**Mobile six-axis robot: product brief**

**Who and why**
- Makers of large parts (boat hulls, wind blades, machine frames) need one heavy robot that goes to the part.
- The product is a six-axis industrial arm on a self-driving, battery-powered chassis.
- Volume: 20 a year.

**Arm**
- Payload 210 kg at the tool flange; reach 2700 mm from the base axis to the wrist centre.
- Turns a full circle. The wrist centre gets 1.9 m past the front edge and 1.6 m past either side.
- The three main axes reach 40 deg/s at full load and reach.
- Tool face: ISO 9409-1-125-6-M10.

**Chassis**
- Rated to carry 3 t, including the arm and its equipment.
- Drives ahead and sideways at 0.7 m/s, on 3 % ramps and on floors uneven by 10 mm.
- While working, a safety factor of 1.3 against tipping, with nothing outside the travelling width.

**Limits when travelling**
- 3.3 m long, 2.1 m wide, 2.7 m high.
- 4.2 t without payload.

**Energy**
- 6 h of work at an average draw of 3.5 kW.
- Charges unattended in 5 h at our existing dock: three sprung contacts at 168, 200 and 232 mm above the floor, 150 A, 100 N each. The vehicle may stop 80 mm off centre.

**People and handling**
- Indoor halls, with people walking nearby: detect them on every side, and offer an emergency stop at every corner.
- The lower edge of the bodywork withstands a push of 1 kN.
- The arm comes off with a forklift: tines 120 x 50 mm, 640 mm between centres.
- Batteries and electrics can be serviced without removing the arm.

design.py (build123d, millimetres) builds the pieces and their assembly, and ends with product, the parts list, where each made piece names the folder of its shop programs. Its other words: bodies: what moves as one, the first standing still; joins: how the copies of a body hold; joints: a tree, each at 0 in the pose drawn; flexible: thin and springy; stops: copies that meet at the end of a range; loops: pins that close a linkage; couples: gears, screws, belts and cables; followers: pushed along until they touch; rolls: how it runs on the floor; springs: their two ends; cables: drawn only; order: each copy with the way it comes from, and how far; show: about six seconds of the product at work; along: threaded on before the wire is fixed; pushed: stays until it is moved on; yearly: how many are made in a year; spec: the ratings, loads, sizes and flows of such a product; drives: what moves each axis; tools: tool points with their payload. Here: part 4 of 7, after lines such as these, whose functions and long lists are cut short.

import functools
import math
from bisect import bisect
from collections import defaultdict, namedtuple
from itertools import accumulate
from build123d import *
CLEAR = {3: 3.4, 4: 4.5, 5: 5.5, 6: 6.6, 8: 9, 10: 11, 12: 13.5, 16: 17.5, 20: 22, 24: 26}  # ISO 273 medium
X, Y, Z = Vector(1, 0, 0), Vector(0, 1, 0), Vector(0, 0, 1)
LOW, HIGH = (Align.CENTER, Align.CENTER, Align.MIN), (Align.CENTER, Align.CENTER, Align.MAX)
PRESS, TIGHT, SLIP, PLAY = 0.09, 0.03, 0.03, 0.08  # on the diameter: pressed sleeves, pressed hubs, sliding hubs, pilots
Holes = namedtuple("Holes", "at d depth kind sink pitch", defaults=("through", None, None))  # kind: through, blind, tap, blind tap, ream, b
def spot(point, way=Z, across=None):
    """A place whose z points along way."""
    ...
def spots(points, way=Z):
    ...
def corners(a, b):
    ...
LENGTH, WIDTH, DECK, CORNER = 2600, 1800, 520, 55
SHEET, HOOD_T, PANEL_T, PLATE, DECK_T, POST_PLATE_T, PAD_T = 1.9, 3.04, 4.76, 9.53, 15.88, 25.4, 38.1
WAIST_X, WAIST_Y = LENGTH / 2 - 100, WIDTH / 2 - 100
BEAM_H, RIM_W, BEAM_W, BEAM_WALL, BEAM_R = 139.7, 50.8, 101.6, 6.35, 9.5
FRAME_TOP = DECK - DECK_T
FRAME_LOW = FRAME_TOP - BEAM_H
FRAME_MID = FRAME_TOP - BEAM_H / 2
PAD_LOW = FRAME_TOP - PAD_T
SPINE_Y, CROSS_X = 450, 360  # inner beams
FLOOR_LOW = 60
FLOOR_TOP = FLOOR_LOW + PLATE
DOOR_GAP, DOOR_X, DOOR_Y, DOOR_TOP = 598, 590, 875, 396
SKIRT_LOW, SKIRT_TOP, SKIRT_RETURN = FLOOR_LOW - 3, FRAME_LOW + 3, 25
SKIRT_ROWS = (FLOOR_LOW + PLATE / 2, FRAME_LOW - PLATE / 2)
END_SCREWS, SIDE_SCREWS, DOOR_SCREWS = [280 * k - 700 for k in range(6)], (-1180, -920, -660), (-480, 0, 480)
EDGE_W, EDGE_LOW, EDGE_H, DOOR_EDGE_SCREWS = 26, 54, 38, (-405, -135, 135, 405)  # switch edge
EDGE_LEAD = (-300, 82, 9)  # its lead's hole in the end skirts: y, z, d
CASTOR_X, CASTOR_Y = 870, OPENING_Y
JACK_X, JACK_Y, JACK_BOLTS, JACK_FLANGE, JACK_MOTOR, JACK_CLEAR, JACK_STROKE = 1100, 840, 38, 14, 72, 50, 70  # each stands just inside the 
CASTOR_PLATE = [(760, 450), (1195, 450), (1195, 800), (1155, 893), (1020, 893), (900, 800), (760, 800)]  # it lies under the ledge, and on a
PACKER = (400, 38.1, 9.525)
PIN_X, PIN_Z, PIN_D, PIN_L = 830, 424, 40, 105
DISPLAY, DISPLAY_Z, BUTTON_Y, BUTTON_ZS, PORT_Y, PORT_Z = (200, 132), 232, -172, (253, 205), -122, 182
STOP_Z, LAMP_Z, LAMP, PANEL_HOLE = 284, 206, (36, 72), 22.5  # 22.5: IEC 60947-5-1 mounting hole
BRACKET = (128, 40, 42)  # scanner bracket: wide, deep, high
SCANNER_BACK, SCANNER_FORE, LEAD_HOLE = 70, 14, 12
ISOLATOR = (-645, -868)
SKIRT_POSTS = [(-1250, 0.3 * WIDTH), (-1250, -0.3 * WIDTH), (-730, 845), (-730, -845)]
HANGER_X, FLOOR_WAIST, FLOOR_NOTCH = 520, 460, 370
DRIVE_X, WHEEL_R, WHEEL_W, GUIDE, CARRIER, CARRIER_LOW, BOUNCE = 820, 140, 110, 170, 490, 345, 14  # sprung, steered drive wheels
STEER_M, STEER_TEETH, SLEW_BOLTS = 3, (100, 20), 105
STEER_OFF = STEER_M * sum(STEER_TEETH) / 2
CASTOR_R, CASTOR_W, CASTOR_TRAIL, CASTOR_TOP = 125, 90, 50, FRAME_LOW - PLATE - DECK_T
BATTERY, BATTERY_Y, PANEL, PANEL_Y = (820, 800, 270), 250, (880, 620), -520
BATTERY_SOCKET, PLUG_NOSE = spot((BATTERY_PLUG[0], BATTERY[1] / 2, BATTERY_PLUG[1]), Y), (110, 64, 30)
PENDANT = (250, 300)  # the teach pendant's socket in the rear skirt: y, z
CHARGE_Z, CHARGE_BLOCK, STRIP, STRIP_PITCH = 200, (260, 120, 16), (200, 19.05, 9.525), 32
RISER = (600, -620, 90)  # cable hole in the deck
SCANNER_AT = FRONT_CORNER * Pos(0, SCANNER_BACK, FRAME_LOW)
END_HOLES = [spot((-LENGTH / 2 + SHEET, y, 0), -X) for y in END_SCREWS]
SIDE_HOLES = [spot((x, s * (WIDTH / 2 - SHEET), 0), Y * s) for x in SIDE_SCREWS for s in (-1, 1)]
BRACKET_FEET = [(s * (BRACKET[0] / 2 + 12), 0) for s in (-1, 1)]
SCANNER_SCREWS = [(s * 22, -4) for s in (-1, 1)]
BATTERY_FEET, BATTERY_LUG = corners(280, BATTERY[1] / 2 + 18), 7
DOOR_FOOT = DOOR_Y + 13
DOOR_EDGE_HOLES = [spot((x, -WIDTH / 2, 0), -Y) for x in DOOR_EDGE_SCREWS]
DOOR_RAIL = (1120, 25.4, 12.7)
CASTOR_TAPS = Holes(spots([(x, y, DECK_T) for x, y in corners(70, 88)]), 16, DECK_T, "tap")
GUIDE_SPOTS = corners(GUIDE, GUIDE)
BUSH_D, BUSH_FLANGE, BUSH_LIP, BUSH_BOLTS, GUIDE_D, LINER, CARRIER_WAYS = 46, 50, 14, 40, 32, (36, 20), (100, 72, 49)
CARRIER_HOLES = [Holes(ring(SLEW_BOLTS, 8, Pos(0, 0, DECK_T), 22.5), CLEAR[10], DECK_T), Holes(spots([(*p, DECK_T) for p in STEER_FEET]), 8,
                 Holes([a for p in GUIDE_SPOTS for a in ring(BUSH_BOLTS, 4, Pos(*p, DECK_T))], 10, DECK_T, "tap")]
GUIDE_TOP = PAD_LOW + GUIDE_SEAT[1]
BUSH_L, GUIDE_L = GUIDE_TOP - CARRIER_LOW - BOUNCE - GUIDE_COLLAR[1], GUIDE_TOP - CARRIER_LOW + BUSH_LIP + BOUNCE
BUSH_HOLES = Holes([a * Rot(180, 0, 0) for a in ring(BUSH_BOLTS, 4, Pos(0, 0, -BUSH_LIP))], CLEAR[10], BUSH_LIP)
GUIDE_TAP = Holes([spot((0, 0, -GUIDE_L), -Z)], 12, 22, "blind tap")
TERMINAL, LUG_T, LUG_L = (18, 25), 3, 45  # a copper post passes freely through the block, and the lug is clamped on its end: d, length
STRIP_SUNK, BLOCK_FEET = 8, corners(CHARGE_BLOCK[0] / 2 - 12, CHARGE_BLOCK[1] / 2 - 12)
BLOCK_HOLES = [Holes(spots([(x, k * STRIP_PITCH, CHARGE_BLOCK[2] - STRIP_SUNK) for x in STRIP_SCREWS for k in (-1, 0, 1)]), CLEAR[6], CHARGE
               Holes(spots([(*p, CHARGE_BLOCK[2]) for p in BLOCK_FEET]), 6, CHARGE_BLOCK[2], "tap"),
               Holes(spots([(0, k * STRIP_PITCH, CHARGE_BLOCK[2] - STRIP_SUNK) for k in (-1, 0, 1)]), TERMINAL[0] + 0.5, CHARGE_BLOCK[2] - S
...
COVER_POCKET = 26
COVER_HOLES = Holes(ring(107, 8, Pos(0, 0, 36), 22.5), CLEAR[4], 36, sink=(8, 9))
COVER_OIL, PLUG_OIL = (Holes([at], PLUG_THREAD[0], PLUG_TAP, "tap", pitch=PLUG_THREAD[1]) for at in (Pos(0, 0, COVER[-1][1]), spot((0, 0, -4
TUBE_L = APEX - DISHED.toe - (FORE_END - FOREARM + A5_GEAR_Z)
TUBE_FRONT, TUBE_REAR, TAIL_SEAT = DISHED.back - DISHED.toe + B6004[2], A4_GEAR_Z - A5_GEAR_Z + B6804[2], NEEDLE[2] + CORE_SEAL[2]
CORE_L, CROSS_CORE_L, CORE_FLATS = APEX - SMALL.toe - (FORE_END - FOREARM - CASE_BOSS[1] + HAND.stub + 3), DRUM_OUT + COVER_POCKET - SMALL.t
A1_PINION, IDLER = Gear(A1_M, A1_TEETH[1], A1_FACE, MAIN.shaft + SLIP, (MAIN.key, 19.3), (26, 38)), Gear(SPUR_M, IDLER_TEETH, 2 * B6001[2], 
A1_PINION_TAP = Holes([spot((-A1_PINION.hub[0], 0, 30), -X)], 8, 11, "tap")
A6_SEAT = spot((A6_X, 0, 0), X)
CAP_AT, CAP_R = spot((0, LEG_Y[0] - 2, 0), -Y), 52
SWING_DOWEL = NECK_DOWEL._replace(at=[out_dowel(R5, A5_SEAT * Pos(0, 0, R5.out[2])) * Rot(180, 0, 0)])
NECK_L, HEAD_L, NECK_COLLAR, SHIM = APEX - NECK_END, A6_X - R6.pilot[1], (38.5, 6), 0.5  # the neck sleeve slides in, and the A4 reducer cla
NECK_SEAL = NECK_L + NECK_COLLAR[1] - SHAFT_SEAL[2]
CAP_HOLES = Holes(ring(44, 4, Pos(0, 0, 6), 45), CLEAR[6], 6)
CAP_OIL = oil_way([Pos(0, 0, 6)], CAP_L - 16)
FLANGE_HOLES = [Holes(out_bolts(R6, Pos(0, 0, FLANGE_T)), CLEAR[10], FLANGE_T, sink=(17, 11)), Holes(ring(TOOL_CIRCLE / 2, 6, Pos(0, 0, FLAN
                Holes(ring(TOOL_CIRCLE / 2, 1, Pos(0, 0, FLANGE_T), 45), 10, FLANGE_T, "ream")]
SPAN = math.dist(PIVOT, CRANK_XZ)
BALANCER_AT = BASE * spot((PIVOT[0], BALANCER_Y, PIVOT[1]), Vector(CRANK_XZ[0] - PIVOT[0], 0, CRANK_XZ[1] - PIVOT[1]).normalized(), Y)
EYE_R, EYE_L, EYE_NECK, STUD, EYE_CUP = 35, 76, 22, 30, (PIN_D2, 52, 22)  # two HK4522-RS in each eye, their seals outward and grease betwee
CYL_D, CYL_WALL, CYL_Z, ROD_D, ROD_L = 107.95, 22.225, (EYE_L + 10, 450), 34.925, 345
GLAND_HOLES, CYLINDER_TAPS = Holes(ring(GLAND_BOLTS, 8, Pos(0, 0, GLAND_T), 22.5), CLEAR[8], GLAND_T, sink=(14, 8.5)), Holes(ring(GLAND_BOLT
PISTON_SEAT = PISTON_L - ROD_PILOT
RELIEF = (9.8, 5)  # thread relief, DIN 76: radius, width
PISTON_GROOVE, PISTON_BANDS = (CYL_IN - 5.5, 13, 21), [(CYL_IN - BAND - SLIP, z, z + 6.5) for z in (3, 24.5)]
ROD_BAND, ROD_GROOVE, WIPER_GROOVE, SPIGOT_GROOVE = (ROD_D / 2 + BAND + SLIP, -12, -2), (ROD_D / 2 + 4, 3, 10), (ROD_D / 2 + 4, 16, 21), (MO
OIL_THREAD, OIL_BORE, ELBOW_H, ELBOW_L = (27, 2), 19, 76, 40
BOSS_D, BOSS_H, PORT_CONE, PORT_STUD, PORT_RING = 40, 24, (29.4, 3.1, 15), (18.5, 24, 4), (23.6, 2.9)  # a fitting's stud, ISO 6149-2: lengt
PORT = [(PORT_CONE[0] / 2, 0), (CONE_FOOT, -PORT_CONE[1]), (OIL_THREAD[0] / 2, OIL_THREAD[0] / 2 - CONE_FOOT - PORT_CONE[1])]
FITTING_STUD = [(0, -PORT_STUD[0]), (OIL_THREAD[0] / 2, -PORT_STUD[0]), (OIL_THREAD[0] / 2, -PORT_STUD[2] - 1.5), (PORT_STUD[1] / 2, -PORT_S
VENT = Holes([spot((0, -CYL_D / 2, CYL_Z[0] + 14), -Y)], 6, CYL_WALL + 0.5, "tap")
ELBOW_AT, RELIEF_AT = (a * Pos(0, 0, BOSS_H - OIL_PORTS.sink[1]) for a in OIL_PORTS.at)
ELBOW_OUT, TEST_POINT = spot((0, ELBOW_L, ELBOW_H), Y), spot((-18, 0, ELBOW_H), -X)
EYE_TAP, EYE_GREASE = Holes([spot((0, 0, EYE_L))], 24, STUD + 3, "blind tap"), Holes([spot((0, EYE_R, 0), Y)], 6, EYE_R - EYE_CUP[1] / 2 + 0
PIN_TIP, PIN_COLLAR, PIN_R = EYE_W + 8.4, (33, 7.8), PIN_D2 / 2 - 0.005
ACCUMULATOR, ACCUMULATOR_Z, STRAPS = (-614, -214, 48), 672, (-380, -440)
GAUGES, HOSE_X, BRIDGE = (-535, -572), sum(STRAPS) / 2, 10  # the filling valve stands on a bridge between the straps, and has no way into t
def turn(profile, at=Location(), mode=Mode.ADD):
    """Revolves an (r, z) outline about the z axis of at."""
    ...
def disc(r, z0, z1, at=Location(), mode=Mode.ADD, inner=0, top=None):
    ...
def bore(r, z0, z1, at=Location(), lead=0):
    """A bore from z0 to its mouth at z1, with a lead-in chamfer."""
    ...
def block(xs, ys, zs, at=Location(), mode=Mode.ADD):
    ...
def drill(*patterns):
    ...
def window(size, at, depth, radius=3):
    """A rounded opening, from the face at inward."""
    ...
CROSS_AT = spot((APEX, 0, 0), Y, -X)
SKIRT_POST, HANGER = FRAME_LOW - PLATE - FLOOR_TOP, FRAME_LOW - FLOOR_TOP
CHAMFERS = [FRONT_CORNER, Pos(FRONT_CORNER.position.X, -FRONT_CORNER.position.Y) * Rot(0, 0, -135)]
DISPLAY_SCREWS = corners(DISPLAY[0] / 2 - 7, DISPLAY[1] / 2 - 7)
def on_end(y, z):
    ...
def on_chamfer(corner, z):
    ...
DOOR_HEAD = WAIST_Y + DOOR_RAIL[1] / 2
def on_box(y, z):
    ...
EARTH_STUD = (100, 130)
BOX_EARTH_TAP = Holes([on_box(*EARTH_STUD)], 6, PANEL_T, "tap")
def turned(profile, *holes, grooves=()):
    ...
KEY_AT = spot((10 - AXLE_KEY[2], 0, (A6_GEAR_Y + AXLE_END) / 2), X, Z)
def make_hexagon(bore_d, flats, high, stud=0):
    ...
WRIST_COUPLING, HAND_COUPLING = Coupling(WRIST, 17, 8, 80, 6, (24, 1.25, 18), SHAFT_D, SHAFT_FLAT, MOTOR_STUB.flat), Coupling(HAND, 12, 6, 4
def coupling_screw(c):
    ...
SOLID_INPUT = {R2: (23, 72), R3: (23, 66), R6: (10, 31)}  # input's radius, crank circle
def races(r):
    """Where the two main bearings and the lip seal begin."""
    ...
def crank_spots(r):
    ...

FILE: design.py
def make_cable_clamp():
    with BuildPart() as p:
        Box(30, 2 * CLEAT_FEET[1] + 24, 8, align=LOW)
        Box(30, 120, CLEAT_Z + 24, align=LOW)
        drill(Holes(spots([(0, y, 8) for y in CLEAT_FEET]), CLEAR[8], 8), *[Holes([spot((15, y, CLEAT_Z), X)], d, 30) for y, d in CLEAT_WAYS.values()])
    return p.part


def make_cabinet(name, size, at):
    with BuildPart() as p:
        Box(*size, align=LOW)
        fillet(p.edges().filter_by(Axis.Z), 8)
        window((size[1] - 60, size[2] - 220), spot((size[0] / 2, 0, size[2] / 2 + 80), X), 2, 8)  # door
        with Locations(*[(-size[0] / 2, 0, size[2] - 80 - 26 * k) for k in range(6)]):  # air outlet
            Box(20, size[1] - 240, 12, mode=Mode.SUBTRACT)
        for x, y in CABINET_FEET[name]:
            with Locations((x - at[0], y - at[1])):
                Box(60, 40, 6, align=LOW)
        drill(Holes(spots([(x - at[0], y - at[1], 6) for x, y in CABINET_FEET[name]]), CLEAR[10], 6))
    return p.part


def make_control(head, wall=SHEET, plate=None):
    """A device for a 22.5 hole; head: its (r, z) outline above the panel, plate: a square face."""
    with BuildPart() as p:
        turn([(0, -wall - 34), (9.5, -wall - 34), (9.5, -wall - 10), (11, -wall - 10), (11, 0), *head])
        if plate:
            with BuildSketch():
                RectangleRounded(*plate[:2], 6)
            extrude(amount=plate[2])
    return p.part


STOP_HEAD = [(15, 0), (15, 10), (11, 12), (11, 17), (20, 19), (20, 26), (15, 30), (0, 32)]
BUTTON_HEAD, ISOLATOR_HEAD, FLUSH = [(15, 0), (15, 7), (12, 9), (12, 11), (0, 11)], [(22, 0), (22, 8), (16, 10), (15, 24), (0, 24)], [(11, 2), (0, 2)]


def make_display_case():
    with BuildPart() as p:
        with BuildSketch():
            RectangleRounded(*DISPLAY, 4)
        extrude(amount=9)
        with BuildSketch():
            RectangleRounded(DISPLAY[0] - 29, DISPLAY[1] - 29, 4)
        extrude(amount=-32)
        window((DISPLAY[0] - 44, DISPLAY[1] - 40), Pos(0, 0, 9), 2, 1)
        drill(Holes(spots([(*q, 0) for q in DISPLAY_SCREWS], -Z), 4, 7.5))
    return p.part


def make_display_glass():
    with BuildPart() as p:
        with BuildSketch(Plane.XY.offset(7)):
            RectangleRounded(DISPLAY[0] - 44, DISPLAY[1] - 40, 1)
        extrude(amount=1.5)
    return p.part


def make_scanner_body():
    with BuildPart() as p:
        with BuildSketch():
            with Locations((0, -SCANNER_FORE)):
                RectangleRounded(62, 62, 6)
        extrude(amount=46)
        drill(Holes(spots([(*q, 0) for q in SCANNER_SCREWS], -Z), 4, 9))
    return p.part


def make_scanner_hood():
    with BuildPart() as p:
        turn([(0, 46), (27, 46), (27, 52), (21, 55), (23, 91), (21, 93), (0, 93)], Pos(0, -SCANNER_FORE))
    return p.part


def skirt_line(out):
    x, y, c = LENGTH / 2 + out, WIDTH / 2 + out, CORNER + out * (2 - math.sqrt(2))
    with BuildSketch() as s:
        Rectangle(2 * x, 2 * y)
        chamfer(s.vertices(), c)
        if out > 10:
            fillet(s.vertices(), out + 20)
    return s.face().moved(Pos(0, 0, EDGE_LOW))


# The switch edge comes in four lengths that plug into each other, so that battery and panel slide out past it: x range, y range, screws
EDGES = {"end": ((-LENGTH, -DOOR_GAP), (-WIDTH, WIDTH), [Pos(0, 0, SKIRT_ROWS[0]) * a * Pos(0, 0, SHEET + 3) for a in END_HOLES + SIDE_HOLES]),
         "door": ((0.5 - DOOR_GAP, DOOR_GAP - 0.5), (-WIDTH, 0), [Pos(0, 0, SKIRT_ROWS[0]) * a * Pos(0, 0, 3) for a in DOOR_EDGE_HOLES])}


def make_edge_rail(name):
    xs, ys, holes = EDGES[name]
    with BuildPart() as p:
        extrude(skirt_line(3) - skirt_line(0), EDGE_H, dir=Z)
        block(xs, ys, (0, DECK), mode=Mode.INTERSECT)
        drill(Holes(holes, CLEAR[5], 3))
    return p.part


def make_edge_rubber(name):
    xs, ys, holes = EDGES[name]
    with BuildPart() as p:
        extrude(skirt_line(EDGE_W), EDGE_H, dir=Z)
        fillet(p.edges().filter_by(Plane.XY), 12)
        extrude(skirt_line(3), EDGE_H, dir=Z, mode=Mode.SUBTRACT)
        block(xs, ys, (0, DECK), mode=Mode.INTERSECT)
        drill(Holes([a * Pos(0, 0, EDGE_W) for a in holes], 10.5, EDGE_W))
    return p.part


def make_socket(name):
    _, _, size, reach = SOCKETS[name]
    with BuildPart() as p:
        Box(2 * reach + 14, size[1] + 8, 4, align=LOW)
        Box(size[0] + 4, size[1] + 4, 24, align=LOW)
        Box(size[0] - 4, size[1] - 4, 16, align=HIGH)
        drill(Holes(spots([(s * reach, 0, 4) for s in (-1, 1)]), CLEAR[4], 4))
    return p.part


def make_plug(name):
    size = SOCKETS[name][2]
    with BuildPart() as p:
        with BuildSketch(Plane.XY.offset(24)):
            RectangleRounded(size[0] + 6, size[1] + 6, 8)
        extrude(amount=44, taper=4)
        disc(size[1] / 2, 60, 88)
    return p.part


ACCUMULATOR_AT = spot((0, BALANCER_Y, ACCUMULATOR_Z), X)

GAS_PORTS = spots([(x, BALANCER_Y + ACCUMULATOR[2], ACCUMULATOR_Z) for x in GAUGES], Y)
FILLER_AT, FILLER_H = Pos(HOSE_X, BALANCER_Y, ACCUMULATOR_Z + ACCUMULATOR[2] + BRIDGE), 22
IN_BASE = BASE.inverse() * BALANCER_AT
UNION_AT = ACCUMULATOR_AT * Pos(0, 0, ACCUMULATOR[1] + 16)


def make_accumulator():
    back, front, r = ACCUMULATOR
    with BuildPart() as p:
        turn([(0, back), (r - 4, back), (r, back + 4), (r, front - 30), (r - 8, front - 10), (20, front), (20, front + 16), (0, front + 16)], ACCUMULATOR_AT)
        disc(r + 2, back + 10, back + 110, ACCUMULATOR_AT)
        for at in GAS_PORTS:
            bore(9.5, 0, 6, at)
        drill(Holes(GAS_PORTS, 10, 14))
        turn([(0, 0), *PORT, (OIL_THREAD[0] / 2, -BOSS_H), (0, -BOSS_H)], UNION_AT, Mode.SUBTRACT)
    return p.part


def make_gauge():
    return turned([(0, -12), (5, -12), (5, 0), (8, 0), (8, 6), (14, 8), (14, 20), (0, 20)])


def make_accumulator_clamp():  # the screws that draw its three bands tight are left off
    r = ACCUMULATOR[2]
    with BuildPart() as p:
        block((STRAPS[1] - 18, -300), (BALANCER_Y - 20, BALANCER_Y + 20), (ACCUMULATOR_Z - r - 8, ACCUMULATOR_Z - r - 1))
        block((-330, -300), (BALANCER_Y - 20, BALANCER_Y + 20), (PIVOT[1] + 20, ACCUMULATOR_Z - r - 2))
        for x in STRAPS:
            disc(r + 3, x - 18, x + 18, ACCUMULATOR_AT, inner=r - TIGHT)
        block((STRAPS[1] + 12, STRAPS[0] - 12), (BALANCER_Y - 11, BALANCER_Y + 11), (ACCUMULATOR_Z + r + 1, FILLER_AT.position.Z))
        drill(Holes([FILLER_AT], 8, BRIDGE))
        disc(CYL_D / 2 + 4, 112, 160, IN_BASE)
        bore(CYL_D / 2 - TIGHT, 60, 200, IN_BASE)
    return p.part


def make_oil_union():
    with BuildPart() as p:
        add(make_hexagon(OIL_BORE, 32, 14))
        turn([*FITTING_STUD, (0, 0)])
        disc(16, 14, 34)
        bore(OIL_BORE / 2, -PORT_STUD[0], 34)
    return p.part


def make_oil_elbow():
    with BuildPart() as p:
        turn([*FITTING_STUD, (17, 0), (17, 14), (14, 16), (14, ELBOW_H), (0, ELBOW_H)])
        block((-18, 18), (-18, 18), (ELBOW_H - 18, ELBOW_H + 18))
        disc(16, 18 - ELBOW_L, 0, ELBOW_OUT)
        bore(OIL_BORE / 2, -PORT_STUD[0], ELBOW_H + 12)
        bore(OIL_BORE / 2, -ELBOW_L, 0, ELBOW_OUT)
        drill(Holes([TEST_POINT], 10, 14))
    return p.part


def make_relief_valve():  # drawn shut, its poppet and spring as one with the body
    with BuildPart() as p:
        add(make_hexagon(8, 32, 16))
        turn([*FITTING_STUD, (15, 0), (15, 52), (11, 56), (11, 64), (0, 64)])
        bore(4, -PORT_STUD[0], 16)
        drill(Holes([spot((0, 15, 25), Y)], 8, 15))  # it spills downward
    return p.part


def make_hose_nipple():
    return turned([(1.5, -12), (5, -12), (5, 0), (9, 0), (9, 10), (6, 10), (6, 20), (1.5, 20)])


def make_filling_valve():
    """The end of the thin hose, and the highest place of the oil: a check coupling for the hand pump, which also bleeds."""
    with BuildPart() as p:
        turn([(0, -8), (4, -8), (4, 0), (9, 0), (9, 15), (6, 16), (6, FILLER_H), (0, FILLER_H)])
        disc(6, 0, 26, spot((0, 0, 8), -Y))
        bore(1.5, 5, FILLER_H)
        bore(1.5, 0, 22, spot((0, 0, 8), -Y))
    return p.part


# ---------------------------------------------------------------- where each copy goes, on which body, in which order
places, bodies, joins = defaultdict(list), defaultdict(list, frame=[]), []
HERE = Location()


def fit(name, on, *where):
    """Puts copies of a piece on a body, and gives their names."""
    names = [f"{name}-{len(places[name]) + k + 1}" for k in range(len(where))]
    places[name] += where
    bodies[on] += names
    return names


def way_of(at, way=Z):
    return [round(v, 6) for v in (at * Pos(*way)).position - at.position]


def put(copies, way, travel):
    return {"put": copies, "from": list(way), "travel": travel}


def group(name, steps, way, travel):
    return [{"group": name, "steps": steps}, put(["@" + name], way, travel)]


def join(how, a, *others):
    joins.extend([x, y, how] for x in a for b in others for y in b)
    return a


def screws(name, on, where, lift=0, travel=None, aside=None):
    """Screws at mouths that face outward, their heads lift above; one step for each direction. aside: how far each is brought in from the side."""
    if aside:
        return [{"put": fit(name, on, at * Pos(0, 0, lift)), "path": [way_of(at, Z * travel), way_of(at, aside)]} for at in where]
    ways = defaultdict(list)
    for at in where:
        ways[tuple(way_of(at))] += fit(name, on, at * Pos(0, 0, lift))
    return [put(names, way, travel or int(name.split("x")[-1]) + 15) for way, names in ways.items()]


def at_holes(frame, *patterns):
    return [frame * a for h in patterns for a in h.at]


def bearing(name, at, shaft, housing, seat="press"):
    """Both rings of a bearing, pressed on a shaft and fast in a housing, each given as (body, copies)."""
    return join("press", fit(name + " inner", shaft[0], at), shaft[1]) + join(seat, fit(name + " outer", housing[0], at), housing[1])


def stud_part(name, on, frame, holes, travel=30):
    """A plug, nipple, buffer or holder in each hole."""
    return screws(name, on, at_holes(frame, holes), -holes.sink[1] if holes.sink else 0, travel)


def grommet(name, on, wall, at):
    return join("press", fit(name, on, at), wall)


def tube_at(point, along, outward):
    return spot(point, along.cross(-outward), along)


FLIP, ENDS, SIDES = Rot(180, 0, 0), (HERE, Rot(0, 0, 180)), (-1, 1)
UP, DOWN = (0, 0, 1), (0, 0, -1)

# Every screw and stud of the arm, the balancer and the running gear is of class 10.9 or 12.9, and set with thread-locking compound.
# The frame is welded (MAG) upside down on its deck, then drilled in jigs and painted. It is too large for the mill, so each seat ring is ground to the height that levelling finds for it
ON_FRAME = Pos(0, 0, FRAME_TOP)
deck = fit("Front deck", "frame", ON_FRAME) + fit("Rear deck", "frame", ON_FRAME)
sides = fit("Side beam", "frame", *[e * Pos(0, RIM_W / 2 - WAIST_Y, FRAME_MID) for e in ENDS])
ends = fit("End beam", "frame", *[e * tube_at((RIM_W / 2 - WAIST_X, 0, FRAME_MID), -Y, -X) for e in ENDS])
spines = fit("Spine", "frame", *[Pos(0, s * SPINE_Y, FRAME_MID) for s in SIDES])
crosses = fit("Cross beam", "frame", *[Pos(s * CROSS_X, 0, FRAME_MID) * Rot(0, 0, 90) for s in SIDES])
pad, post_plate = fit("Arm pad", "frame", Pos(0, 0, PAD_LOW)), fit("Post plate", "frame", Pos(DRIVE_X, 0, PAD_LOW))
CASTORS = [Pos(x, y) for x, y in corners(CASTOR_X, CASTOR_Y)]
castor_plates = fit("Castor plate", "frame", *[c * Pos(0, 0, CASTOR_TOP + DECK_T / 2) * ENDS[c.position.X < 0] * (HERE, FLIP)[c.position.X * c.position.Y < 0] * Pos(0, 0, -DECK_T / 2) for c in CASTORS])
ledges = fit("Front ledge", "frame", Pos(0, 0, FRAME_LOW - PLATE)) + fit("Rear ledge", "frame", ENDS[1] * Pos(0, 0, FRAME_LOW - PLATE))
packers = fit("Castor packer", "frame", *[Pos(x, y, FRAME_LOW - PACKER[2] / 2) for x, y in corners(CASTOR_PLATE[0][0] + PACKER[0] / 2, CASTOR_PLATE[0][1] + PACKER[1] / 2)])
posts = [fit("Skirt post", "frame", *[e * tube_at((*q, FLOOR_TOP + SKIRT_POST / 2), Z, -Y) for q in SKIRT_POSTS]) for e in ENDS]
hangers = fit("Hanger", "frame", *[tube_at((*q, FLOOR_TOP + HANGER / 2), Z, -Y) for q in corners(HANGER_X, SPINE_Y)])
sills, floor = fit("Sill", "frame", *[e * Pos(0, 0, FLOOR_LOW) for e in ENDS]), fit("Floor plate", "frame", Pos(0, 0, FLOOR_LOW))
door_rails = fit("Door rail", "frame", *[e * Pos(0, -DOOR_HEAD, DOOR_TOP - SHEET - DOOR_RAIL[2] / 2) for e in ENDS])
join("weld", deck[:1], deck[1:]), join("weld", deck, sides, spines), join("weld", ends, sides, spines), join("weld", spines, crosses, pad, post_plate)
join("weld", pad, ends[:1], crosses[:1]), join("weld", ledges, sides), join("weld", floor, hangers, sills)
for k in (0, 1):
    join("weld", [ledges[k], deck[k]], [ends[k]]), join("weld", posts[k], [ledges[k], sills[k]]), join("weld", [door_rails[k]], [sides[k]])
    join("weld", packers[k::2] + hangers[k::2], [spines[k]]), join("weld", castor_plates[2 * k:2 * k + 2], [ledges[k]])
for under, packer in zip(castor_plates, packers):
    join("weld", [under], [packer])
order = [{"put": deck[:1]}, put(deck[1:], (1, 0, 0), 50), put(pad, DOWN, 50), put(spines, DOWN, 160), put(crosses, DOWN, 160), put(post_plate, DOWN, 160), put(ends, DOWN, 160), put(sides, DOWN, 160),
         put(door_rails, DOWN, 60), put(ledges, DOWN, 40), put(packers, DOWN, 40), put(castor_plates, DOWN, 40), put(posts[0] + posts[1] + hangers, DOWN, 40), put(sills, DOWN, 40), put(floor, DOWN, 40)]

for at, beam in [(e * spot((s * PIN_X, -WAIST_Y, PIN_Z), -Y), beam) for e, beam in zip(ENDS, sides) for s in SIDES]:
    order += [put(join("weld", fit("Pin sleeve", "frame", at), [beam]), way_of(at), 60), put(fit("Lifting pin", "frame", at), way_of(at), 200),
              {"put": fit("Nut M24", "frame", at * FLIP * Pos(0, 0, RIM_W)), "path": [way_of(at, Z * -60), [math.copysign(130, -at.position.X), 0, 0], [0, 0, -420]]}]
isolator = Pos(*ISOLATOR, FRAME_LOW)
order += [put(fit("Isolator", "frame", isolator), UP, 50), put(fit("Ring nut", "frame", isolator * FLIP * Pos(0, 0, PLATE)), DOWN, 50)]

tyres = []
for k, at in enumerate(CASTORS, 1):
    tyres.append([f"castor wheel {k}", *fit("Castor wheel", f"castor wheel {k}", at)])
    order += [put(fit("Castor top", "frame", at) + fit("Castor fork", f"castor {k}", at) + tyres[-1][1:], DOWN, 400),
              *screws("Screw M16x30", "frame", [at * Pos(0, 0, CASTOR_TOP - DECK_T) * a * FLIP for a in CASTOR_TAPS.at], 14)]
JACKS = [Pos(x, y) * Rot(0, 0, math.copysign(90, -x)) for x, y in corners(JACK_X, JACK_Y)]
for k, at in enumerate(JACKS, 1):
    order += [put(fit("Jack", "frame", at) + fit("Jack ram", f"ram {k}", at), (0, math.copysign(1, at.position.Y), 0), 150),
              *screws("Screw M10x25", "frame", [at * Pos(*q, CASTOR_TOP) * FLIP for q in corners(JACK_BOLTS, JACK_BOLTS)], JACK_FLANGE)]
order += [put(grommet("Deck grommet", "frame", deck[1:], Pos(*RISER[:2], DECK)), UP, 30),
          *[put(grommet("Ledge grommet", "frame", [ledge], e * SCANNER_AT), UP, 20) for e, ledge in zip(ENDS, ledges)]]

MODULES = {"front": Pos(-DRIVE_X, 0), "rear": ENDS[1] * Pos(-DRIVE_X, 0)}
springs = []
for end, at in MODULES.items():
    on, plate_at, pinion_at = f"{end} carrier", at * Pos(0, 0, CARRIER_LOW), at * Pos(0, -STEER_OFF)
    carrier = fit("Carrier", on, plate_at)
    tyres.append([f"{end} wheel", *fit("Drive wheel", f"{end} wheel", at)])
    coils = fit("Spring", on, *[plate_at * Pos(*q, DECK_T) for q in GUIDE_SPOTS])
    springs += [{"copy": c, "from": [on, list((plate_at * Pos(*q, DECK_T)).position)], "to": ["frame", list((at * Pos(*q, PAD_LOW)).position)]} for c, q in zip(coils, GUIDE_SPOTS)]
    heads, bushes = [at * Pos(*q, GUIDE_TOP) for q in GUIDE_SPOTS], []
    for q in GUIDE_SPOTS:
        bush = fit("Guide bush", on, plate_at * Pos(*q))
        liners = [put(join("press", fit("Guide liner", on, plate_at * Pos(*q, z)), bush), way, 30) for z, way in ((1 - BUSH_LIP, DOWN), (BUSH_L - 1 - LINER[1], UP))]
        bushes += group(f"bush {bush[0][-1]}", [{"put": bush}, *liners], DOWN, 120) + screws("Screw M10x30", on, at_holes(plate_at * Pos(*q), BUSH_HOLES))
    order.append(put(fit("Guide post", "frame", *heads), DOWN, 480))
    order += group(f"{end} drive", [
        {"put": carrier}, *bushes,
        put(fit("Slewing ring", on, at) + fit("Wheel fork", f"{end} fork", at) + fit("Traction motor", f"{end} fork", at) + fit("Traction hub", f"{end} wheel", at) + tyres[-1][1:], DOWN, 40),
        *screws("Screw M10x35", on, at_holes(plate_at, CARRIER_HOLES[0])),
        put(fit("Steering motor", on, pinion_at) + fit("Steering pinion", f"{end} pinion", pinion_at * Rot(0, 0, 180 / STEER_TEETH[1])), UP, 160),
        *screws("Screw M8x25", on, at_holes(plate_at, CARRIER_HOLES[1]), 10), put(coils, UP, 110)], DOWN, 500)
    order += [put(fit("Pin washer", "frame", *[a * GUIDE_TAP.at[0] for a in heads]), DOWN, 340), *screws("Screw M12x25", "frame", [a * GUIDE_TAP.at[0] for a in heads], 6)]

PANEL_AT, BATTERY_AT = Pos(0, PANEL_Y, FLOOR_TOP), Pos(0, BATTERY_Y, FLOOR_TOP)
BOARD_PLACE = PANEL_AT * Pos(*BOARD_AT, PANEL_T + BOARD_LIFT)
battery = fit("Battery", "frame", BATTERY_AT)
order += [*screws("Shoulder screw", "frame", [BATTERY_AT * Pos(*q) for q in BATTERY_FEET if q[1] < 0], travel=30), put(battery, (0, 1, 0), 1150),
          put(join("press", fit("Battery plug", "frame", BATTERY_AT * BATTERY_SOCKET), battery), (0, 1, 0), 320),
          *screws("Screw M8x16", "frame", [BATTERY_AT * Pos(*q) for q in BATTERY_FEET if q[1] > 0], BATTERY_LUG, 30, Y * 400)]
order += group("panel", [
    {"put": fit("Electrical panel", "frame", PANEL_AT)}, put([c for name, q, _ in UNITS for c in fit(name, "frame", PANEL_AT * Pos(*q, PANEL_T))], UP, 110),
    *screws("Button screw M4x8", "frame", at_holes(PANEL_AT, PANEL_HOLES[0]), 4), put(fit("Spacer", "frame", *at_holes(PANEL_AT, PANEL_HOLES[2])), UP, 20),
    put(fit("Lamp board", "frame", BOARD_PLACE), UP, 20), *screws("Pan screw M3x6", "frame", [BOARD_PLACE * Pos(*q, BOARD_T) for q in BOARD_HOLES])], (0, -1, 0), 760)
order[-1] = {"put": ["@panel"], "path": [[0, 0, 10], [0, -760, 0]]}
order += screws("Button screw M5x12", "frame", at_holes(PANEL_AT, PANEL_HOLES[1]))


def controls(*named):
    """Devices through the skirt, each with its ring nut."""
    return [step for name, at in named for step in (put(fit(name, "frame", at), way_of(at), 50), put(fit("Ring nut", "frame", at * FLIP * Pos(0, 0, SHEET)), way_of(at, -Z), 45))]


for k, e in enumerate(ENDS):
    top = e * SCANNER_AT * Pos(0, 0, BRACKET[2])
    order += group(f"scanner {k + 1}", [{"put": fit("Scanner bracket", "frame", e * SCANNER_AT)}, put(fit("Scanner", "frame", top) + fit("Scanner hood", "frame", top), UP, 20),
                                        *screws("Button screw M4x8", "frame", [top * Pos(*q) * FLIP for q in SCANNER_SCREWS], SHEET)], way_of(e * SCANNER_AT, -Y), 160)
    order += screws("Button screw M5x10", "frame", [e * SCANNER_AT * Pos(*q, SHEET) for q in BRACKET_FEET], travel=30, aside=Y * -200)
    skirt = fit(("Front skirt", "Rear skirt")[k], "frame", e)
    steps = [{"put": skirt}, put(grommet("Skirt grommet", "frame", skirt, e * on_end(*EDGE_LEAD[:2]) * FLIP * Pos(0, 0, SHEET)), way_of(e, X), 20), *controls(*[(name, e * on_chamfer(c, z)) for c in CHAMFERS for name, z in (("Stop button", STOP_Z), ("Lamp", LAMP_Z))])]
    if k == 0:
        at = on_end(0, DISPLAY_Z)
        steps += [put(fit("Display", "frame", at) + fit("Display glass", "frame", at), way_of(at), 50), *screws("Button screw M4x8", "frame", [at * Pos(*q) * FLIP for q in DISPLAY_SCREWS], SHEET),
                  *controls(("Start button", on_end(BUTTON_Y, BUTTON_ZS[0])), ("Key switch", on_end(BUTTON_Y, BUTTON_ZS[1])), ("Service port", on_end(PORT_Y, PORT_Z)))]
    else:
        at, bed = e * on_end(0, CHARGE_Z), CHARGE_BLOCK[2] - STRIP_SUNK
        steps += [put(fit("Contact block", "frame", at), way_of(at), 30), *screws("Screw M6x16", "frame", [at * Pos(*q) * FLIP for q in BLOCK_FEET], SHEET),
                  put(fit("Contact strip", "frame", *[at * Pos(0, j * STRIP_PITCH, bed + STRIP[2] / 2) for j in (-1, 0, 1)]), way_of(at), 30),
                  *screws("Washer M6", "frame", [a * FLIP for a in at_holes(at, BLOCK_HOLES[0])], bed, 20), *screws("Screw M6x16", "frame", [a * FLIP for a in at_holes(at, BLOCK_HOLES[0])], bed + 1.6),
                  *[step for name, lift in (("Terminal post", 0), ("Cable lug", TERMINAL[1]), ("Screw M10x16", TERMINAL[1] + LUG_T)) for step in screws(name, "frame", [a * FLIP for a in at_holes(at, BLOCK_HOLES[2])], lift, 30)],
                  *controls(("Pendant socket", e * on_end(*PENDANT)))]
    order += group(f"skirt {k + 1}", steps, way_of(e, -X), 140)
    order += [put(fit("Side skirt", "frame", e), way_of(e, -Y), 50), put(fit("Side skirt", "frame", e * Pos(0, 0, SKIRT_LOW + SKIRT_TOP) * FLIP), way_of(e, Y), 50),
              *screws("Button screw M5x12", "frame", [e * Pos(0, 0, SKIRT_ROWS[1]) * a for a in END_HOLES + SIDE_HOLES], SHEET)]
for e in ENDS:
    order += [put(fit("Door", "frame", e), way_of(e, -Y), 120),
              *screws("Button screw M5x10", "frame", [e * Pos(*q) for x in DOOR_SCREWS for q in ((x, -DOOR_HEAD, DOOR_TOP), (x, -DOOR_FOOT, FLOOR_TOP + SHEET))])]
    for name, rail, rubber, way in (("end", "Edge rail", "Switch edge", DOWN), ("door", "Door edge rail", "Door switch edge", way_of(e, -Y))):
        order += [put(fit(rail, "frame", e) + fit(rubber, "frame", e), way, 100), *screws("Button screw M5x16", "frame", [e * a for a in EDGES[name][2]], travel=50)]


def servo(name, m, at, on, rotor, twist=0, screw=None):
    """A motor with its screws; its rotor is a body of its own."""
    parts = [c for part in ("", " stator", " brake", " resolver", *[" cap"] * (m is MAIN)) for c in fit(name + part, on, at)] + fit(name + " rotor", rotor, at * Rot(0, 0, twist))
    return parts, screws(f"Screw M{m.screw}x{screw or (35 if m is MAIN else 25)}", on, [a * FLIP for a in servo_bolts(m, at)], m.lip, m.length + 30)


def hub(name, on, at, mouth, m, deep, way):
    """A hub that slides on a motor's keyed shaft, and the set screw whose tip bears on the shaft, deep under its mouth."""
    length = {8: 10}.get(m, m)
    return [put(fit(name, on, at), way, 60), *screws(f"Set screw M{m}x{length}", on, [at * mouth], length - deep + 0.006)]


def reducer(axis, r, at, case, out, drive, twist=0, pose=0):
    name, (first, second, seal), turned_at = f"{axis} reducer", races(r), at * Rot(0, 0, pose)
    return (fit(name, case, at) + fit(name + " bearing", case, at * Pos(0, 0, first), at * Pos(0, 0, second)) + fit(name + " seal", case, at * Pos(0, 0, seal)) + fit(name + " output", out, turned_at)
            + fit(name + " input", drive, at * Rot(0, 0, twist)) + (fit(name + " crank", out, *[turned_at * a for a in crank_spots(r)]) if r in SOLID_INPUT else []))


def through_bolts(name, on, r, at):
    return screws(name, on, [a * FLIP for a in out_bolts(r, at * Pos(0, 0, r.out[1] + OUT_SUNK[r]))])


# The wrist; its gears run in two oil baths (gear case and A4 reducer; neck, drum and swing housing), its covers and flanges are set with liquid sealant, and lip seals close its shafts and joints.
# It works in every attitude, so it has no breather: a third of each bath is air, which rises to 0.3 bar when it is hot
W, S = WRIST_AT, SWING_AT
W_X, W_Y, S_X = way_of(W, X), way_of(W, Y), way_of(S, X)
W_BACK, W_FAR = way_of(W, -X), way_of(W, -Y)
HALF_BIG, HALF_SMALL = 180 / BIG.teeth, 180 / SMALL.teeth
TOWARD_A4, TOWARD_A5 = (math.degrees(math.atan2(z, y)) for y, z in SHAFT_SPOTS)
NECK_AT, CROSS, CASE = W * spot((APEX, 0, 0), -X), W * CROSS_AT, W * CASE_AT
TUBE_AT, CORE_AT, AXLE_ON = NECK_AT * Rot(0, 0, HALF_BIG), NECK_AT * Rot(0, 0, HALF_SMALL), W * spot((0, 0, 0), Y, -X)
HEAD_TWIST = HALF_BIG - (180 + A5)
HEAD_AT = S * spot((0, 0, 0), X, -Y) * Rot(0, 0, HEAD_TWIST)
housing, swing, gear_case = fit("Wrist housing", "wrist", W), fit("Swing housing", "swing", S), fit("Gear case", "forearm", CASE)
tube_shaft, cross_shaft, axle = fit("Tube shaft", "A5 tube", TUBE_AT * Pos(0, 0, DISHED.toe)), fit("Cross shaft", "A5 cross", CROSS), fit("Wrist axle", "A6 axle", AXLE_ON)
core, cross_core = fit("Core shaft", "A6 rotor", CORE_AT * Pos(0, 0, SMALL.toe)), fit("Cross core", "A6 cross", CROSS * Pos(0, 0, SMALL.toe))
neck_sleeve, head_sleeve = fit("Neck sleeve", "wrist", NECK_AT), join("press", fit("Head sleeve", "swing", HEAD_AT), swing)
cap, cover = fit("Bearing cap", "swing", S * CAP_AT), fit("Wrist cover", "wrist", AXLE_ON * Pos(0, 0, DRUM_OUT))
reducer4 = reducer("A4", R4, W * A4_SEAT, "forearm", "wrist", "A4 input", TOWARD_A4)
reducer5 = reducer("A5", R5, W * A5_SEAT, "wrist", "swing", "A5 input", pose=-A5)
reducer6 = reducer("A6", R6, S * A6_SEAT, "swing", "flange", "A6 input", 180 + HEAD_TWIST)
input4, input5, input6 = ([f"A{k} reducer input-1"] for k in (4, 5, 6))
FLANGE_AT = S * A6_SEAT * Pos(0, 0, R6.out[2])


def dowels(name, on, seat, frame, holes):
    """Pins pressed to the floor of their holes."""
    return put(join("press", fit(name, on, *[a * Pos(0, 0, -holes.depth) for a in at_holes(frame, holes)]), seat), way_of(frame * holes.at[0]), 30)


def pin_pair(size, on, seat, where):
    """A round dowel and a diamond pin, pressed in by half their length; the x of each place lies on the line between them."""
    pins = [c for kind, at in zip(("Dowel", "Diamond pin"), where) for c in fit(f"{kind} {size[0]}x{size[1]}", on, at * Pos(0, 0, -size[1] / 2))]
    return put(join("press", pins, seat), way_of(where[0]), 2 * size[1])


def needles(on, shaft, at, *places):
    """Cups at heights in a hollow shaft, each pressed in from its lower (-1) or its upper end (1)."""
    return [put(join("press", fit("Needle bearing", on, at * Pos(0, 0, z)), shaft), way_of(at, Z * s), 40) for z, s in places]


wrist = [{"put": housing}]
cross_bearings = [put(bearing(name, CROSS * Pos(0, 0, z), ("A5 cross", cross_shaft), ("wrist", housing)), W_Y, 70) for name, z in zip(("Bearing 6804", "Bearing 6904"), CROSS_BEARINGS)]
wrist += [cross_bearings[0], {"put": fit("Retaining ring", "wrist", CROSS * Pos(0, 0, CROSS_GROOVE)), "in_place": "opened"}, cross_bearings[1]]
wrist += group("cross shaft", [{"put": cross_shaft}, *needles("A5 cross", cross_shaft, CROSS, (DISHED.toe, -1), (A5_GEAR_Y + DRUM_FACE - NEEDLE[2], 1))], W_Y, 90)
wrist += [put(join("glue", fit("Dished mitre gear", "A5 cross", CROSS), cross_shaft), W_FAR, 120), put(cross_core, W_Y, 120), put(join("press", fit("Small mitre gear", "A6 cross", CROSS), cross_core), W_FAR, 100)]
TUBE_END = DISHED.toe + TUBE_L
wrist += group("neck shafts", [
    {"put": tube_shaft}, put(grommet("Core seal", "A5 tube", tube_shaft, TUBE_AT * Pos(0, 0, TUBE_END - TAIL_SEAT)), W_BACK, 30),
    *needles("A5 tube", tube_shaft, TUBE_AT, (DISHED.toe + NOSE_SEAT - NEEDLE[2], -1), (DISHED.toe, -1), (TUBE_END - NEEDLE[2], 1)),
    put(bearing("Bearing 6004", NECK_AT * Pos(0, 0, DISHED.back), ("A5 tube", tube_shaft), ("wrist", neck_sleeve)), W_X, 45),
    put(neck_sleeve, W_BACK, 260), put(grommet("Shaft seal", "wrist", neck_sleeve, NECK_AT * Pos(0, 0, NECK_SEAL)), W_BACK, 130), put(fit("Neck shim", "wrist", NECK_AT * Pos(0, 0, NECK_L)), W_X, 170),
    put(join("glue", fit("Dished mitre gear", "A5 tube", TUBE_AT), tube_shaft), W_X, 30), put(core, W_BACK, 290), put(join("press", fit("Hand spline", "A6 rotor", CORE_AT * Pos(0, 0, SMALL.toe + CORE_L) * FLIP), core), W_BACK, 30),
    put(fit("Thrust washer", "A5 tube", TUBE_AT * Pos(0, 0, DISHED.toe - THRUST_RACE)), W_X, 30), put(fit("Thrust bearing", "A6 rotor", CORE_AT * Pos(0, 0, SMALL.back)), W_X, 30), put(join("press", fit("Small mitre gear", "A6 rotor", CORE_AT), core), W_X, 30)], W_BACK, 180)
wrist += [put(join("press", fit("Neck plug", "wrist", W * spot((APEX, PLUG_Y, 0), Y)), housing), W_FAR, 30), *stud_part("Oil plug", "wrist", W * spot((APEX, PLUG_Y, 0), Y), PLUG_OIL), put(reducer5, W_Y, 80),
          *screws("Screw M8x25", "wrist", [a * FLIP for a in case_bolts(R5, W * A5_SEAT * Pos(0, 0, R5.flange[1] + 9))])]
head = [{"put": reducer6}, put(head_sleeve, way_of(S, -X), 130), put(bearing("Bearing 6004", HEAD_AT * Pos(0, 0, BIG.back), ("A6 input", input6), ("swing", head_sleeve)), way_of(S, -X), 45),
        put(join("press", fit("Mitre gear", "A6 input", HEAD_AT), input6), way_of(S, -X), 30)]
wrist += group("swing", [{"put": swing}, dowels("Dowel 12x24", "swing", swing, S, SWING_DOWEL), *group("head", head, S_X, 180), *screws("Screw M8x30", "swing", case_bolts(R6, S * A6_SEAT), R6.flange[2]),
                         put(fit("Tool flange", "flange", FLANGE_AT), S_X, 30), *screws("Screw M10x25", "flange", at_holes(FLANGE_AT, FLANGE_HOLES[0]), -11)], W_FAR, 200)
wrist += through_bolts("Screw M12x60", "swing", R5, S * A5_SEAT)
wrist += group("axle", [{"put": axle}, put(join("press", fit("Mitre gear", "A6 axle", W * spot((0, 0, 0), -Y, -X)), axle), W_FAR, 40),
                        put(bearing("Bearing 6003", AXLE_ON * Pos(0, 0, -BIG.back - B6003[2]), ("A6 axle", axle), ("swing", cap)), W_FAR, 20)], W_FAR, 270)

wrist += [put(cap, W_FAR, 100), *screws("Screw M6x16", "swing", at_holes(S * CAP_AT, CAP_HOLES)), *stud_part("Oil plug", "swing", S * CAP_AT, CAP_OIL[1]),
          put(bearing("Bearing 6804", AXLE_ON * Pos(0, 0, A5_GEAR_Y + DRUM_FACE - B6804[2]), ("A6 axle", axle), ("A5 input", input5), "glue"), W_Y, 40),
          put(join("press", fit("A5 wheel", "A5 input", AXLE_ON * Pos(0, 0, A5_GEAR_Y)), input5), W_Y, 40), put(fit("Key", "A6 axle", AXLE_ON * KEY_AT), W_BACK, 20),
          put(join("press", fit("A6 wheel", "A6 axle", AXLE_ON * Pos(0, 0, A6_GEAR_Y)), axle), W_Y, 30), pin_pair(COVER_DOWEL, "wrist", housing, at_holes(W, DRUM_DOWELS)),
          put(join("press", fit("A6 pinion", "A6 cross", CROSS * Pos(0, 0, A6_GEAR_Y)), cross_core), W_Y, 30),
          put(bearing("Bearing 626", CROSS * Pos(0, 0, DRUM_OUT + COVER_POCKET), ("A6 cross", cross_core), ("wrist", cover)), W_Y, 20), put(cover, W_Y, 50), *screws("Screw M4x35", "wrist", at_holes(AXLE_ON * Pos(0, 0, DRUM_OUT), COVER_HOLES), -COVER_HOLES.sink[1]),
          *stud_part("Oil plug", "wrist", AXLE_ON * Pos(0, 0, DRUM_OUT), COVER_OIL), dowels("Dowel 12x24", "wrist", housing, W, NECK_DOWEL), put(reducer4, W_BACK, 160), *through_bolts("Screw M12x70", "wrist", R4, W * A4_SEAT),
          put(join("press", fit("A4 wheel", "A4 input", CASE * Pos(0, 0, A4_GEAR_Z) * Rot(0, 0, TOWARD_A4)), input4), W_BACK, 70),
          put(bearing("Bearing 6804", CASE * Pos(0, 0, A4_GEAR_Z), ("A5 tube", tube_shaft), ("A4 input", input4), "glue"), W_BACK, 60),
          put(join("glue", fit("Tube pinion", "A5 tube", TUBE_AT * Pos(0, 0, TUBE_END - CASE_FACE)), tube_shaft), W_BACK, 50)]

# The gear case with the two long shafts, each a tube with a stub welded (TIG) into both ends and then straightened, and the A6 motor.
# Each shaft is pressed into its rear bearing while a sleeve backs the inner ring through the empty front seat; the front bearing follows, pressed on both its rings


def coupling(name, c, on, at):
    return hub(name, on, at, coupling_screw(c), c.screw, c.r - c.motor.shaft / 2, W_X)


case_steps, rear = [{"put": gear_case}, *stud_part("Oil plug", "forearm", CASE, CASE_OIL[1])], []
for k, (q, seat, layer, twist) in enumerate(zip(SHAFT_SPOTS, SHAFT_SEATS, (A4_GEAR_Z, A5_GEAR_Z), (TOWARD_A4, -HALF_BIG))):
    on, at, collar = f"A{k + 4} rotor", CASE * Pos(*q) * Rot(0, 0, twist), seat - SHAFT_PAIR
    tube_end = at * Pos(0, 0, collar - PINION_STUB.collar[1] - SHAFT_L)
    shaft, tail_at = fit("Drive shaft", on, tube_end), tube_end * FLIP * Pos(0, 0, MOTOR_STUB.collar[1])
    nose, tail = (join("weld", fit(name, on, place), shaft) for name, place in (("Pinion stub", at * Pos(0, 0, collar)), ("Motor stub", tail_at)))
    rear_bearing, front_bearing = (put(bearing("Bearing 6203", at * Pos(0, 0, z), (on, nose), ("forearm", gear_case)), way, 80) for z, way in ((collar, W_BACK), (seat - SHAFT_BEARING[2], W_X)))
    case_steps += [rear_bearing, put(grommet("Shaft seal", "forearm", gear_case, at * Pos(0, 0, collar - SEAL_GAP - SHAFT_SEAL[2])), W_BACK, 60)]
    spline = join("press", fit("Wrist spline", on, tail_at * Pos(0, 0, MOTOR_STUB.length) * FLIP), tail)
    case_steps += group(f"A{k + 4} shaft", [{"put": shaft}, put(nose, W_X, 30), put(tail, W_BACK, 30), put(spline, W_BACK, 30)], W_BACK, 100)
    case_steps += [front_bearing, put(fit("Shaft shim", on, at * Pos(0, 0, seat)), W_X, 60), put(join("press", fit("Shaft pinion", on, at * Pos(0, 0, layer)), nose), W_X, 60)]
    motor_at = FORE_AT * REAR_MOTORS[k] * Rot(0, 0, -90)
    parts, bolts = servo("Wrist motor", WRIST, motor_at, "forearm", on, twist + 90)
    rear += group(f"A{k + 4} motor", [{"put": parts}, *coupling("Wrist coupling", WRIST_COUPLING, on, motor_at * Rot(0, 0, twist + 90))], W_BACK, 110) + bolts
IDLER_AT = CASE * Pos(*IDLER_SPOT, A5_GEAR_Z - 1) * Rot(0, 0, TOWARD_A5 + (HALF_BIG + TOWARD_A5) * PINION_Z / IDLER_TEETH)
idler, idler_pin = fit("Idler", "A5 idler", IDLER_AT), join("press", fit("Dowel 12x40", "forearm", IDLER_AT * Pos(0, 0, IDLER.face - IDLER_PIN[1])), gear_case)
case_steps += [put(idler_pin, W_X, 70), *group("idler", [{"put": idler}, *[put(bearing("Bearing 6001", IDLER_AT * Pos(0, 0, z), ("forearm", idler_pin), ("A5 idler", idler)), W_X, 30) for z in (0, B6001[2])]], W_X, 60)]
HAND_AT = CASE * HAND_SEAT
parts, bolts = servo("Hand motor", HAND, HAND_AT, "forearm", "A6 rotor", HAND_TURN - HALF_SMALL)
case_steps += group("A6 motor", [{"put": parts}, *coupling("Hand coupling", HAND_COUPLING, "A6 rotor", HAND_AT * Rot(0, 0, HAND_TURN - HALF_SMALL))], W_BACK, 1000) + bolts
case_steps += [pin_pair(CASE_DOWEL, "forearm", gear_case, at_holes(CASE, CASE_BACK_HOLES[1]))]

# The balancer
B = BALANCER_AT
B_Z, B_BACK, ROD_AT = way_of(B), way_of(B, -Z), B * Pos(0, 0, SPAN - EYE_L - ROD_L)
cylinder, GLAND_AT = fit("Cylinder", "balancer", B), B * Pos(0, 0, CYL_Z[1])
PISTON_AT = ROD_AT * Pos(0, 0, -PISTON_SEAT)
clamp = join("clamp", fit("Accumulator clamp", "balancer", BASE), cylinder)


def fitting(name, at):
    """Its O-ring is rolled over the thread onto the stud's neck, and it is screwed into its port."""
    return group(name.lower(), [{"put": fit(name, "balancer", at)}, {"put": fit("Port seal", "balancer", at * Pos(0, 0, -PORT_RING[1] / 2)), "in_place": "opened"}], way_of(at), 30)


def eye(on, at):
    """An eye with its two needle cups and its grease nipple."""
    body = fit("Balancer eye", on, at)
    cups = [put(join("press", fit("Eye bearing", on, at * ALONG_X * Pos(0, 0, z)), body), way_of(at, way), 30) for z, way in ((-EYE_W / 2, -X), (EYE_W / 2 - EYE_CUP[2], X))]
    return [put(body, way_of(at, -Z), 40), *cups, *stud_part("Grease nipple", on, at, EYE_GREASE)]


balancer = [{"put": cylinder}, put(join("weld", fit("End cap", "balancer", B), cylinder), B_BACK, 30),
            *[put(join("weld", fit("Port boss", "balancer", B * at), cylinder), way_of(B * at), 30) for at in (ELBOW_AT, RELIEF_AT)], put(clamp, B_BACK, 130), *eye("balancer", B * ENDS[1]), *stud_part("Breather", "balancer", B, VENT)]
gland = [{"put": fit("Gland", "balancer", GLAND_AT)}, {"put": fit("Rod band", "balancer", GLAND_AT), "in_place": "opened"}, put(fit("Rod seal", "balancer", GLAND_AT), B_Z, 30), put(fit("Wiper", "balancer", GLAND_AT), B_Z, 30),
         put(fit("Gland seal", "balancer", GLAND_AT * Pos(0, 0, sum(SPIGOT_GROOVE[1:]) / 2)), B_BACK, 30)]
balancer += group("piston", [{"put": fit("Piston rod", "rod", ROD_AT)}, *group("gland", gland, B_Z, 180), *eye("rod", B * Pos(0, 0, SPAN) * Rot(0, 180, 0)),
                             put(fit("Stud seal", "rod", ROD_AT * Pos(0, 0, -RELIEF[1] / 2)), B_BACK, 40), put(fit("Piston", "rod", PISTON_AT), B_BACK, 40), put(fit("Piston seal", "rod", PISTON_AT), B_BACK, 40),
                             {"put": fit("Piston band", "rod", *[PISTON_AT * Pos(0, 0, z - PISTON_BANDS[0][1]) for _, z, _ in PISTON_BANDS]), "in_place": "opened"}], B_Z, 320)
balancer += [*screws("Screw M8x30", "balancer", at_holes(GLAND_AT, GLAND_HOLES), -GLAND_HOLES.sink[1]), put(join("clamp", fit("Accumulator", "balancer", BASE), clamp), way_of(BASE, -X), 280),
             *fitting("Oil union", BASE * UNION_AT), *fitting("Oil elbow", B * ELBOW_AT), *fitting("Relief valve", B * RELIEF_AT),
             *screws("Hose nipple", "balancer", [B * ELBOW_AT * TEST_POINT], travel=30), *screws("Filling valve", "balancer", [BASE * FILLER_AT], travel=30),
             put(fit("Gauge", "balancer", *[BASE * at for at in GAS_PORTS]), way_of(BASE, Y), 30)]

# The arm, from its foot out
NEAR, FAR = way_of(BASE, Y), way_of(BASE, -Y)
foot, column, link, forearm = fit("Foot", "frame", BASE), fit("Column", "column", BASE), fit("Link arm", "link", LINK_AT), fit("Forearm", "forearm", FORE_AT)
A1_AT, A2_AT, A3_AT = BASE * Pos(0, 0, FOOT_H), BASE * A2_SEAT, FORE_AT * A3_SEAT
arm = [{"put": foot}]
for i, j in corners(1, 1):
    eye_pad = fit("Fork eye pad", "frame", BASE * Pos(0, j * EYE_BOLT[1], FOOT_T) * ENDS[i < 0])
    fork_eye = join("weld", fit("Fork eye", "frame", BASE * spot((i * EYE_X - j * EYE_T / 2, 0, 0), X * j, Y * j)), eye_pad)
    arm += group(f"fork eye {fork_eye[0][-1]}", [{"put": eye_pad}, put(fork_eye, UP, 20)], UP, 240)
arm += screws("Bolt M16x45", "frame", at_holes(BASE, FOOT_HOLES[2]), DECK_T)
rdc_at = BASE * on_box(*RDC[:2]) * FLIP * Pos(0, 0, PANEL_T)
box = [{"put": fit("Box base", "frame", BASE)}, put(fit("Resolver converter", "frame", rdc_at), way_of(rdc_at), 60),
       *screws("Button screw M4x8", "frame", [rdc_at * Pos(s * (RDC[2][0] / 2 + 9), 0, 4) for s in SIDES]), *screws("Screw M6x12", "frame", at_holes(BASE, BOX_EARTH_TAP)),
       put(fit("Nut M6", "frame", BASE * on_box(*EARTH_STUD) * FLIP * Pos(0, 0, PANEL_T)), way_of(rdc_at), 20)]
for name, (y, z, _, reach) in SOCKETS.items():
    at = BASE * on_box(y, z)
    box += [put(fit(f"{name.title()} socket", "frame", at) + fit(f"{name.title()} plug", "frame", at), way_of(at), 40), *screws("Button screw M4x8", "frame", [at * Pos(s * reach, 0, 4) for s in SIDES])]
arm += group("box", box, UP, 240) + screws("Screw M10x20", "frame", at_holes(BASE, FOOT_HOLES[3]), PANEL_T)
STOP_AT, DRAG_AT = BASE * Pos(0, 0, STOP_PLATE_TOP - PAD_T), BASE * Pos(0, 0, STOP_PLATE_TOP)
slider, KEEPER_AT = fit("Stop slider", "A1 stop", DRAG_AT), DRAG_AT * Pos(0, 0, DRAG_LOW - DECK_T)
tubes = [put(join("glue", fit("Crush tube", "A1 stop", at * Pos(0, 0, -CRUSH_SEAT[1])), slider), way_of(at), 20) for at in at_holes(DRAG_AT, CRUSH_SEATS)]
stop = [{"put": fit("Stop plate", "frame", STOP_AT)}, *group("slider", [{"put": slider}, *tubes], UP, 60), put(grommet("Stop ring", "A1 stop", slider, DRAG_AT * Pos(-DRAG_R, 0, DRAG_FLANGE[2])), UP, 40),
        put(fit("Stop keeper", "A1 stop", KEEPER_AT), DOWN, 20), *screws("Screw M16x40", "A1 stop", at_holes(KEEPER_AT, KEEPER_HOLES))]
arm += [put(fit("Box hood", "frame", BASE), UP, 300), *screws("Button screw M4x8", "frame", at_holes(BASE, BOX_TAPS), HOOD_T),
        put(reducer("A1", R1, A1_AT, "frame", "column", "A1 input", 180 / A1_TEETH[0]), UP, 120), *screws("Screw M16x50", "frame", case_bolts(R1, A1_AT), 24, 180),
        *group("A1 stop", stop, way_of(BASE, -X), 60), *screws("Screw M20x60", "frame", at_holes(STOP_AT, STOP_PLATE_HOLES)),
        *group("column", [{"put": column}, put(grommet("Tube seal", "column", column, BASE * Pos(0, 0, COLUMN_SEAT + GEAR_ROOM[1])), DOWN, 50), *stud_part("Buffer", "column", BASE, A2_BUFFER_TAP, 70),
                          put(fit("Bath seal", "column", BASE * Pos(0, 0, COLUMN_SEAT + BATH_GROOVE[2] / 2)), DOWN, 30),
                          *[step for h in COLUMN_OIL[1::2] for step in stud_part("Oil plug", "column", BASE, h, 300)]], UP, 60),
        put(grommet("Column grommet", "column", column, BASE * HOSE_AT), way_of(BASE * HOSE_AT), 50), *[{**step, "travel": 430} for step in through_bolts("Screw M16x150", "column", R1, A1_AT)]]
parts, bolts = servo("Main motor", MAIN, BASE * A1_MOTOR, "column", "A1 rotor", screw=30)
arm += group("A1 motor", [{"put": parts}, *hub("A1 pinion", "A1 rotor", BASE * A1_MOTOR * Pos(0, 0, MAIN.stub) * FLIP, A1_PINION_TAP.at[0], 8, A1_PINION.hub[0] - MAIN.shaft / 2, DOWN)], UP, 360) + bolts
arm += [put(reducer("A2", R2, A2_AT, "column", "link", "A2 rotor", 180, -A2), FAR, 130), *screws("Screw M12x50", "column", case_bolts(R2, A2_AT), R2.flange[2])]
parts, bolts = servo("Main motor", MAIN, A2_AT * Pos(0, 0, -R2.pilot[1]) * Rot(0, 0, 180), "column", "A2 rotor")
arm += [put(parts, NEAR, 320), *bolts, put(link, FAR, 120), put(grommet("Window plug", "link", link, LINK_AT), NEAR, 30), *screws("Screw M16x65", "link", at_holes(LINK_AT, LINK_BOLTS[0]), -2, 240)]
SLEEVE_AT = FORE_AT * DUCT_AT * FLIP * Pos(0, 0, DUCT_SLEEVE[0])
elbow = [{"put": forearm}, put(grommet("Conduit grommet", "forearm", forearm, FORE_AT * spot(FORE_PORT[:3], -Y)), FAR, 40), *stud_part("Buffer", "forearm", FORE_AT, A3_BUFFER_TAP),
         {"put": grommet("Harness sleeve", "forearm", forearm, SLEEVE_AT), "path": [way_of(SLEEVE_AT, Z * 25), [160 * v for v in NEAR]]},
         put(reducer("A3", R3, A3_AT, "forearm", "link", "A3 rotor", pose=A3), FAR, 60), *screws("Screw M10x45", "forearm", case_bolts(R3, A3_AT), R3.flange[2])]
parts, bolts = servo("Main motor", MAIN, A3_AT * Pos(0, 0, -R3.pilot[1]), "forearm", "A3 rotor")
elbow += [put(parts, NEAR, 280), *bolts, *group("gear case", case_steps, W_X, 1000), *screws("Screw M8x40", "forearm", at_holes(CASE, CASE_HOLES[0]), travel=90),
          *group("wrist", wrist, W_X, 90), *screws("Screw M8x30", "forearm", case_bolts(R4, W * A4_SEAT), R4.flange[2], 36, X * 260), *rear]
arm += group("forearm", elbow, NEAR, 140) + screws("Screw M12x50", "link", at_holes(LINK_AT, LINK_BOLTS[1]), -2, 160)
arm += [{"put": grommet("Conduit grommet", "link", link, LINK_AT * at), "path": [way_of(LINK_AT * at, Z * 40), [160 * v for v in FAR]]} for at in DUCT_MOUTHS]
MOTORS = places["Main motor"] + places["Wrist motor"] + places["Hand motor"]
PINS = (("column", BASE * PIVOT_AT), ("link", LINK_AT * CRANK_AT))
arm += [put(fit("Pivot pin", on, at), FAR, 80) for on, at in PINS] + group("balancer", balancer, FAR, 260) + stud_part("Conduit holder", "column", BASE, HOLDER_TAP)
for on, at in PINS:
    arm += [*screws("Washer M20", on, [at], PIN_TIP, 30), *screws("Screw M20x110", on, [at], PIN_TIP + 4)]
order += [*[put(join("press", fit(name, "frame", at), deck[:1]), UP, 30) for name, at in zip(("Round pin", "Diamond pin"), at_holes(ON_FRAME, DECK_DOWELS))],
          put(fit("Seat ring", "frame", *[ON_FRAME * ON_DECK * a for a in FOOT_BOLTS]), UP, 30), *group("arm", arm, UP, 60),
          *screws("Washer M24", "frame", at_holes(BASE, FOOT_HOLES[1]), -2, 240, X * 400), *screws("Bolt M24x80", "frame", at_holes(BASE, FOOT_HOLES[1]), 2, 240, X * 400)]

# The enclosure: a welded (MAG) frame with screwed panels, over the controller and the inverter
HOUSE = Pos(HOUSE_X + HOUSE_D / 2, 0, DECK)

order += [put(fit("Controller", "frame", Pos(*CONTROLLER_AT, DECK)) + fit("Inverter", "frame", Pos(*INVERTER_AT, DECK)), UP, 40), *screws("Screw M10x20", "frame", at_holes(ON_FRAME, REAR_DECK_TAPS[0]), 6),
          *screws("Screw M8x12", "frame", at_holes(ON_FRAME, DECK_EARTH_TAP), 0, 30, Y * -900), *screws("Screw M8x12", "frame", at_holes(ON_FRAME, REAR_DECK_TAPS[2]), travel=1000)]
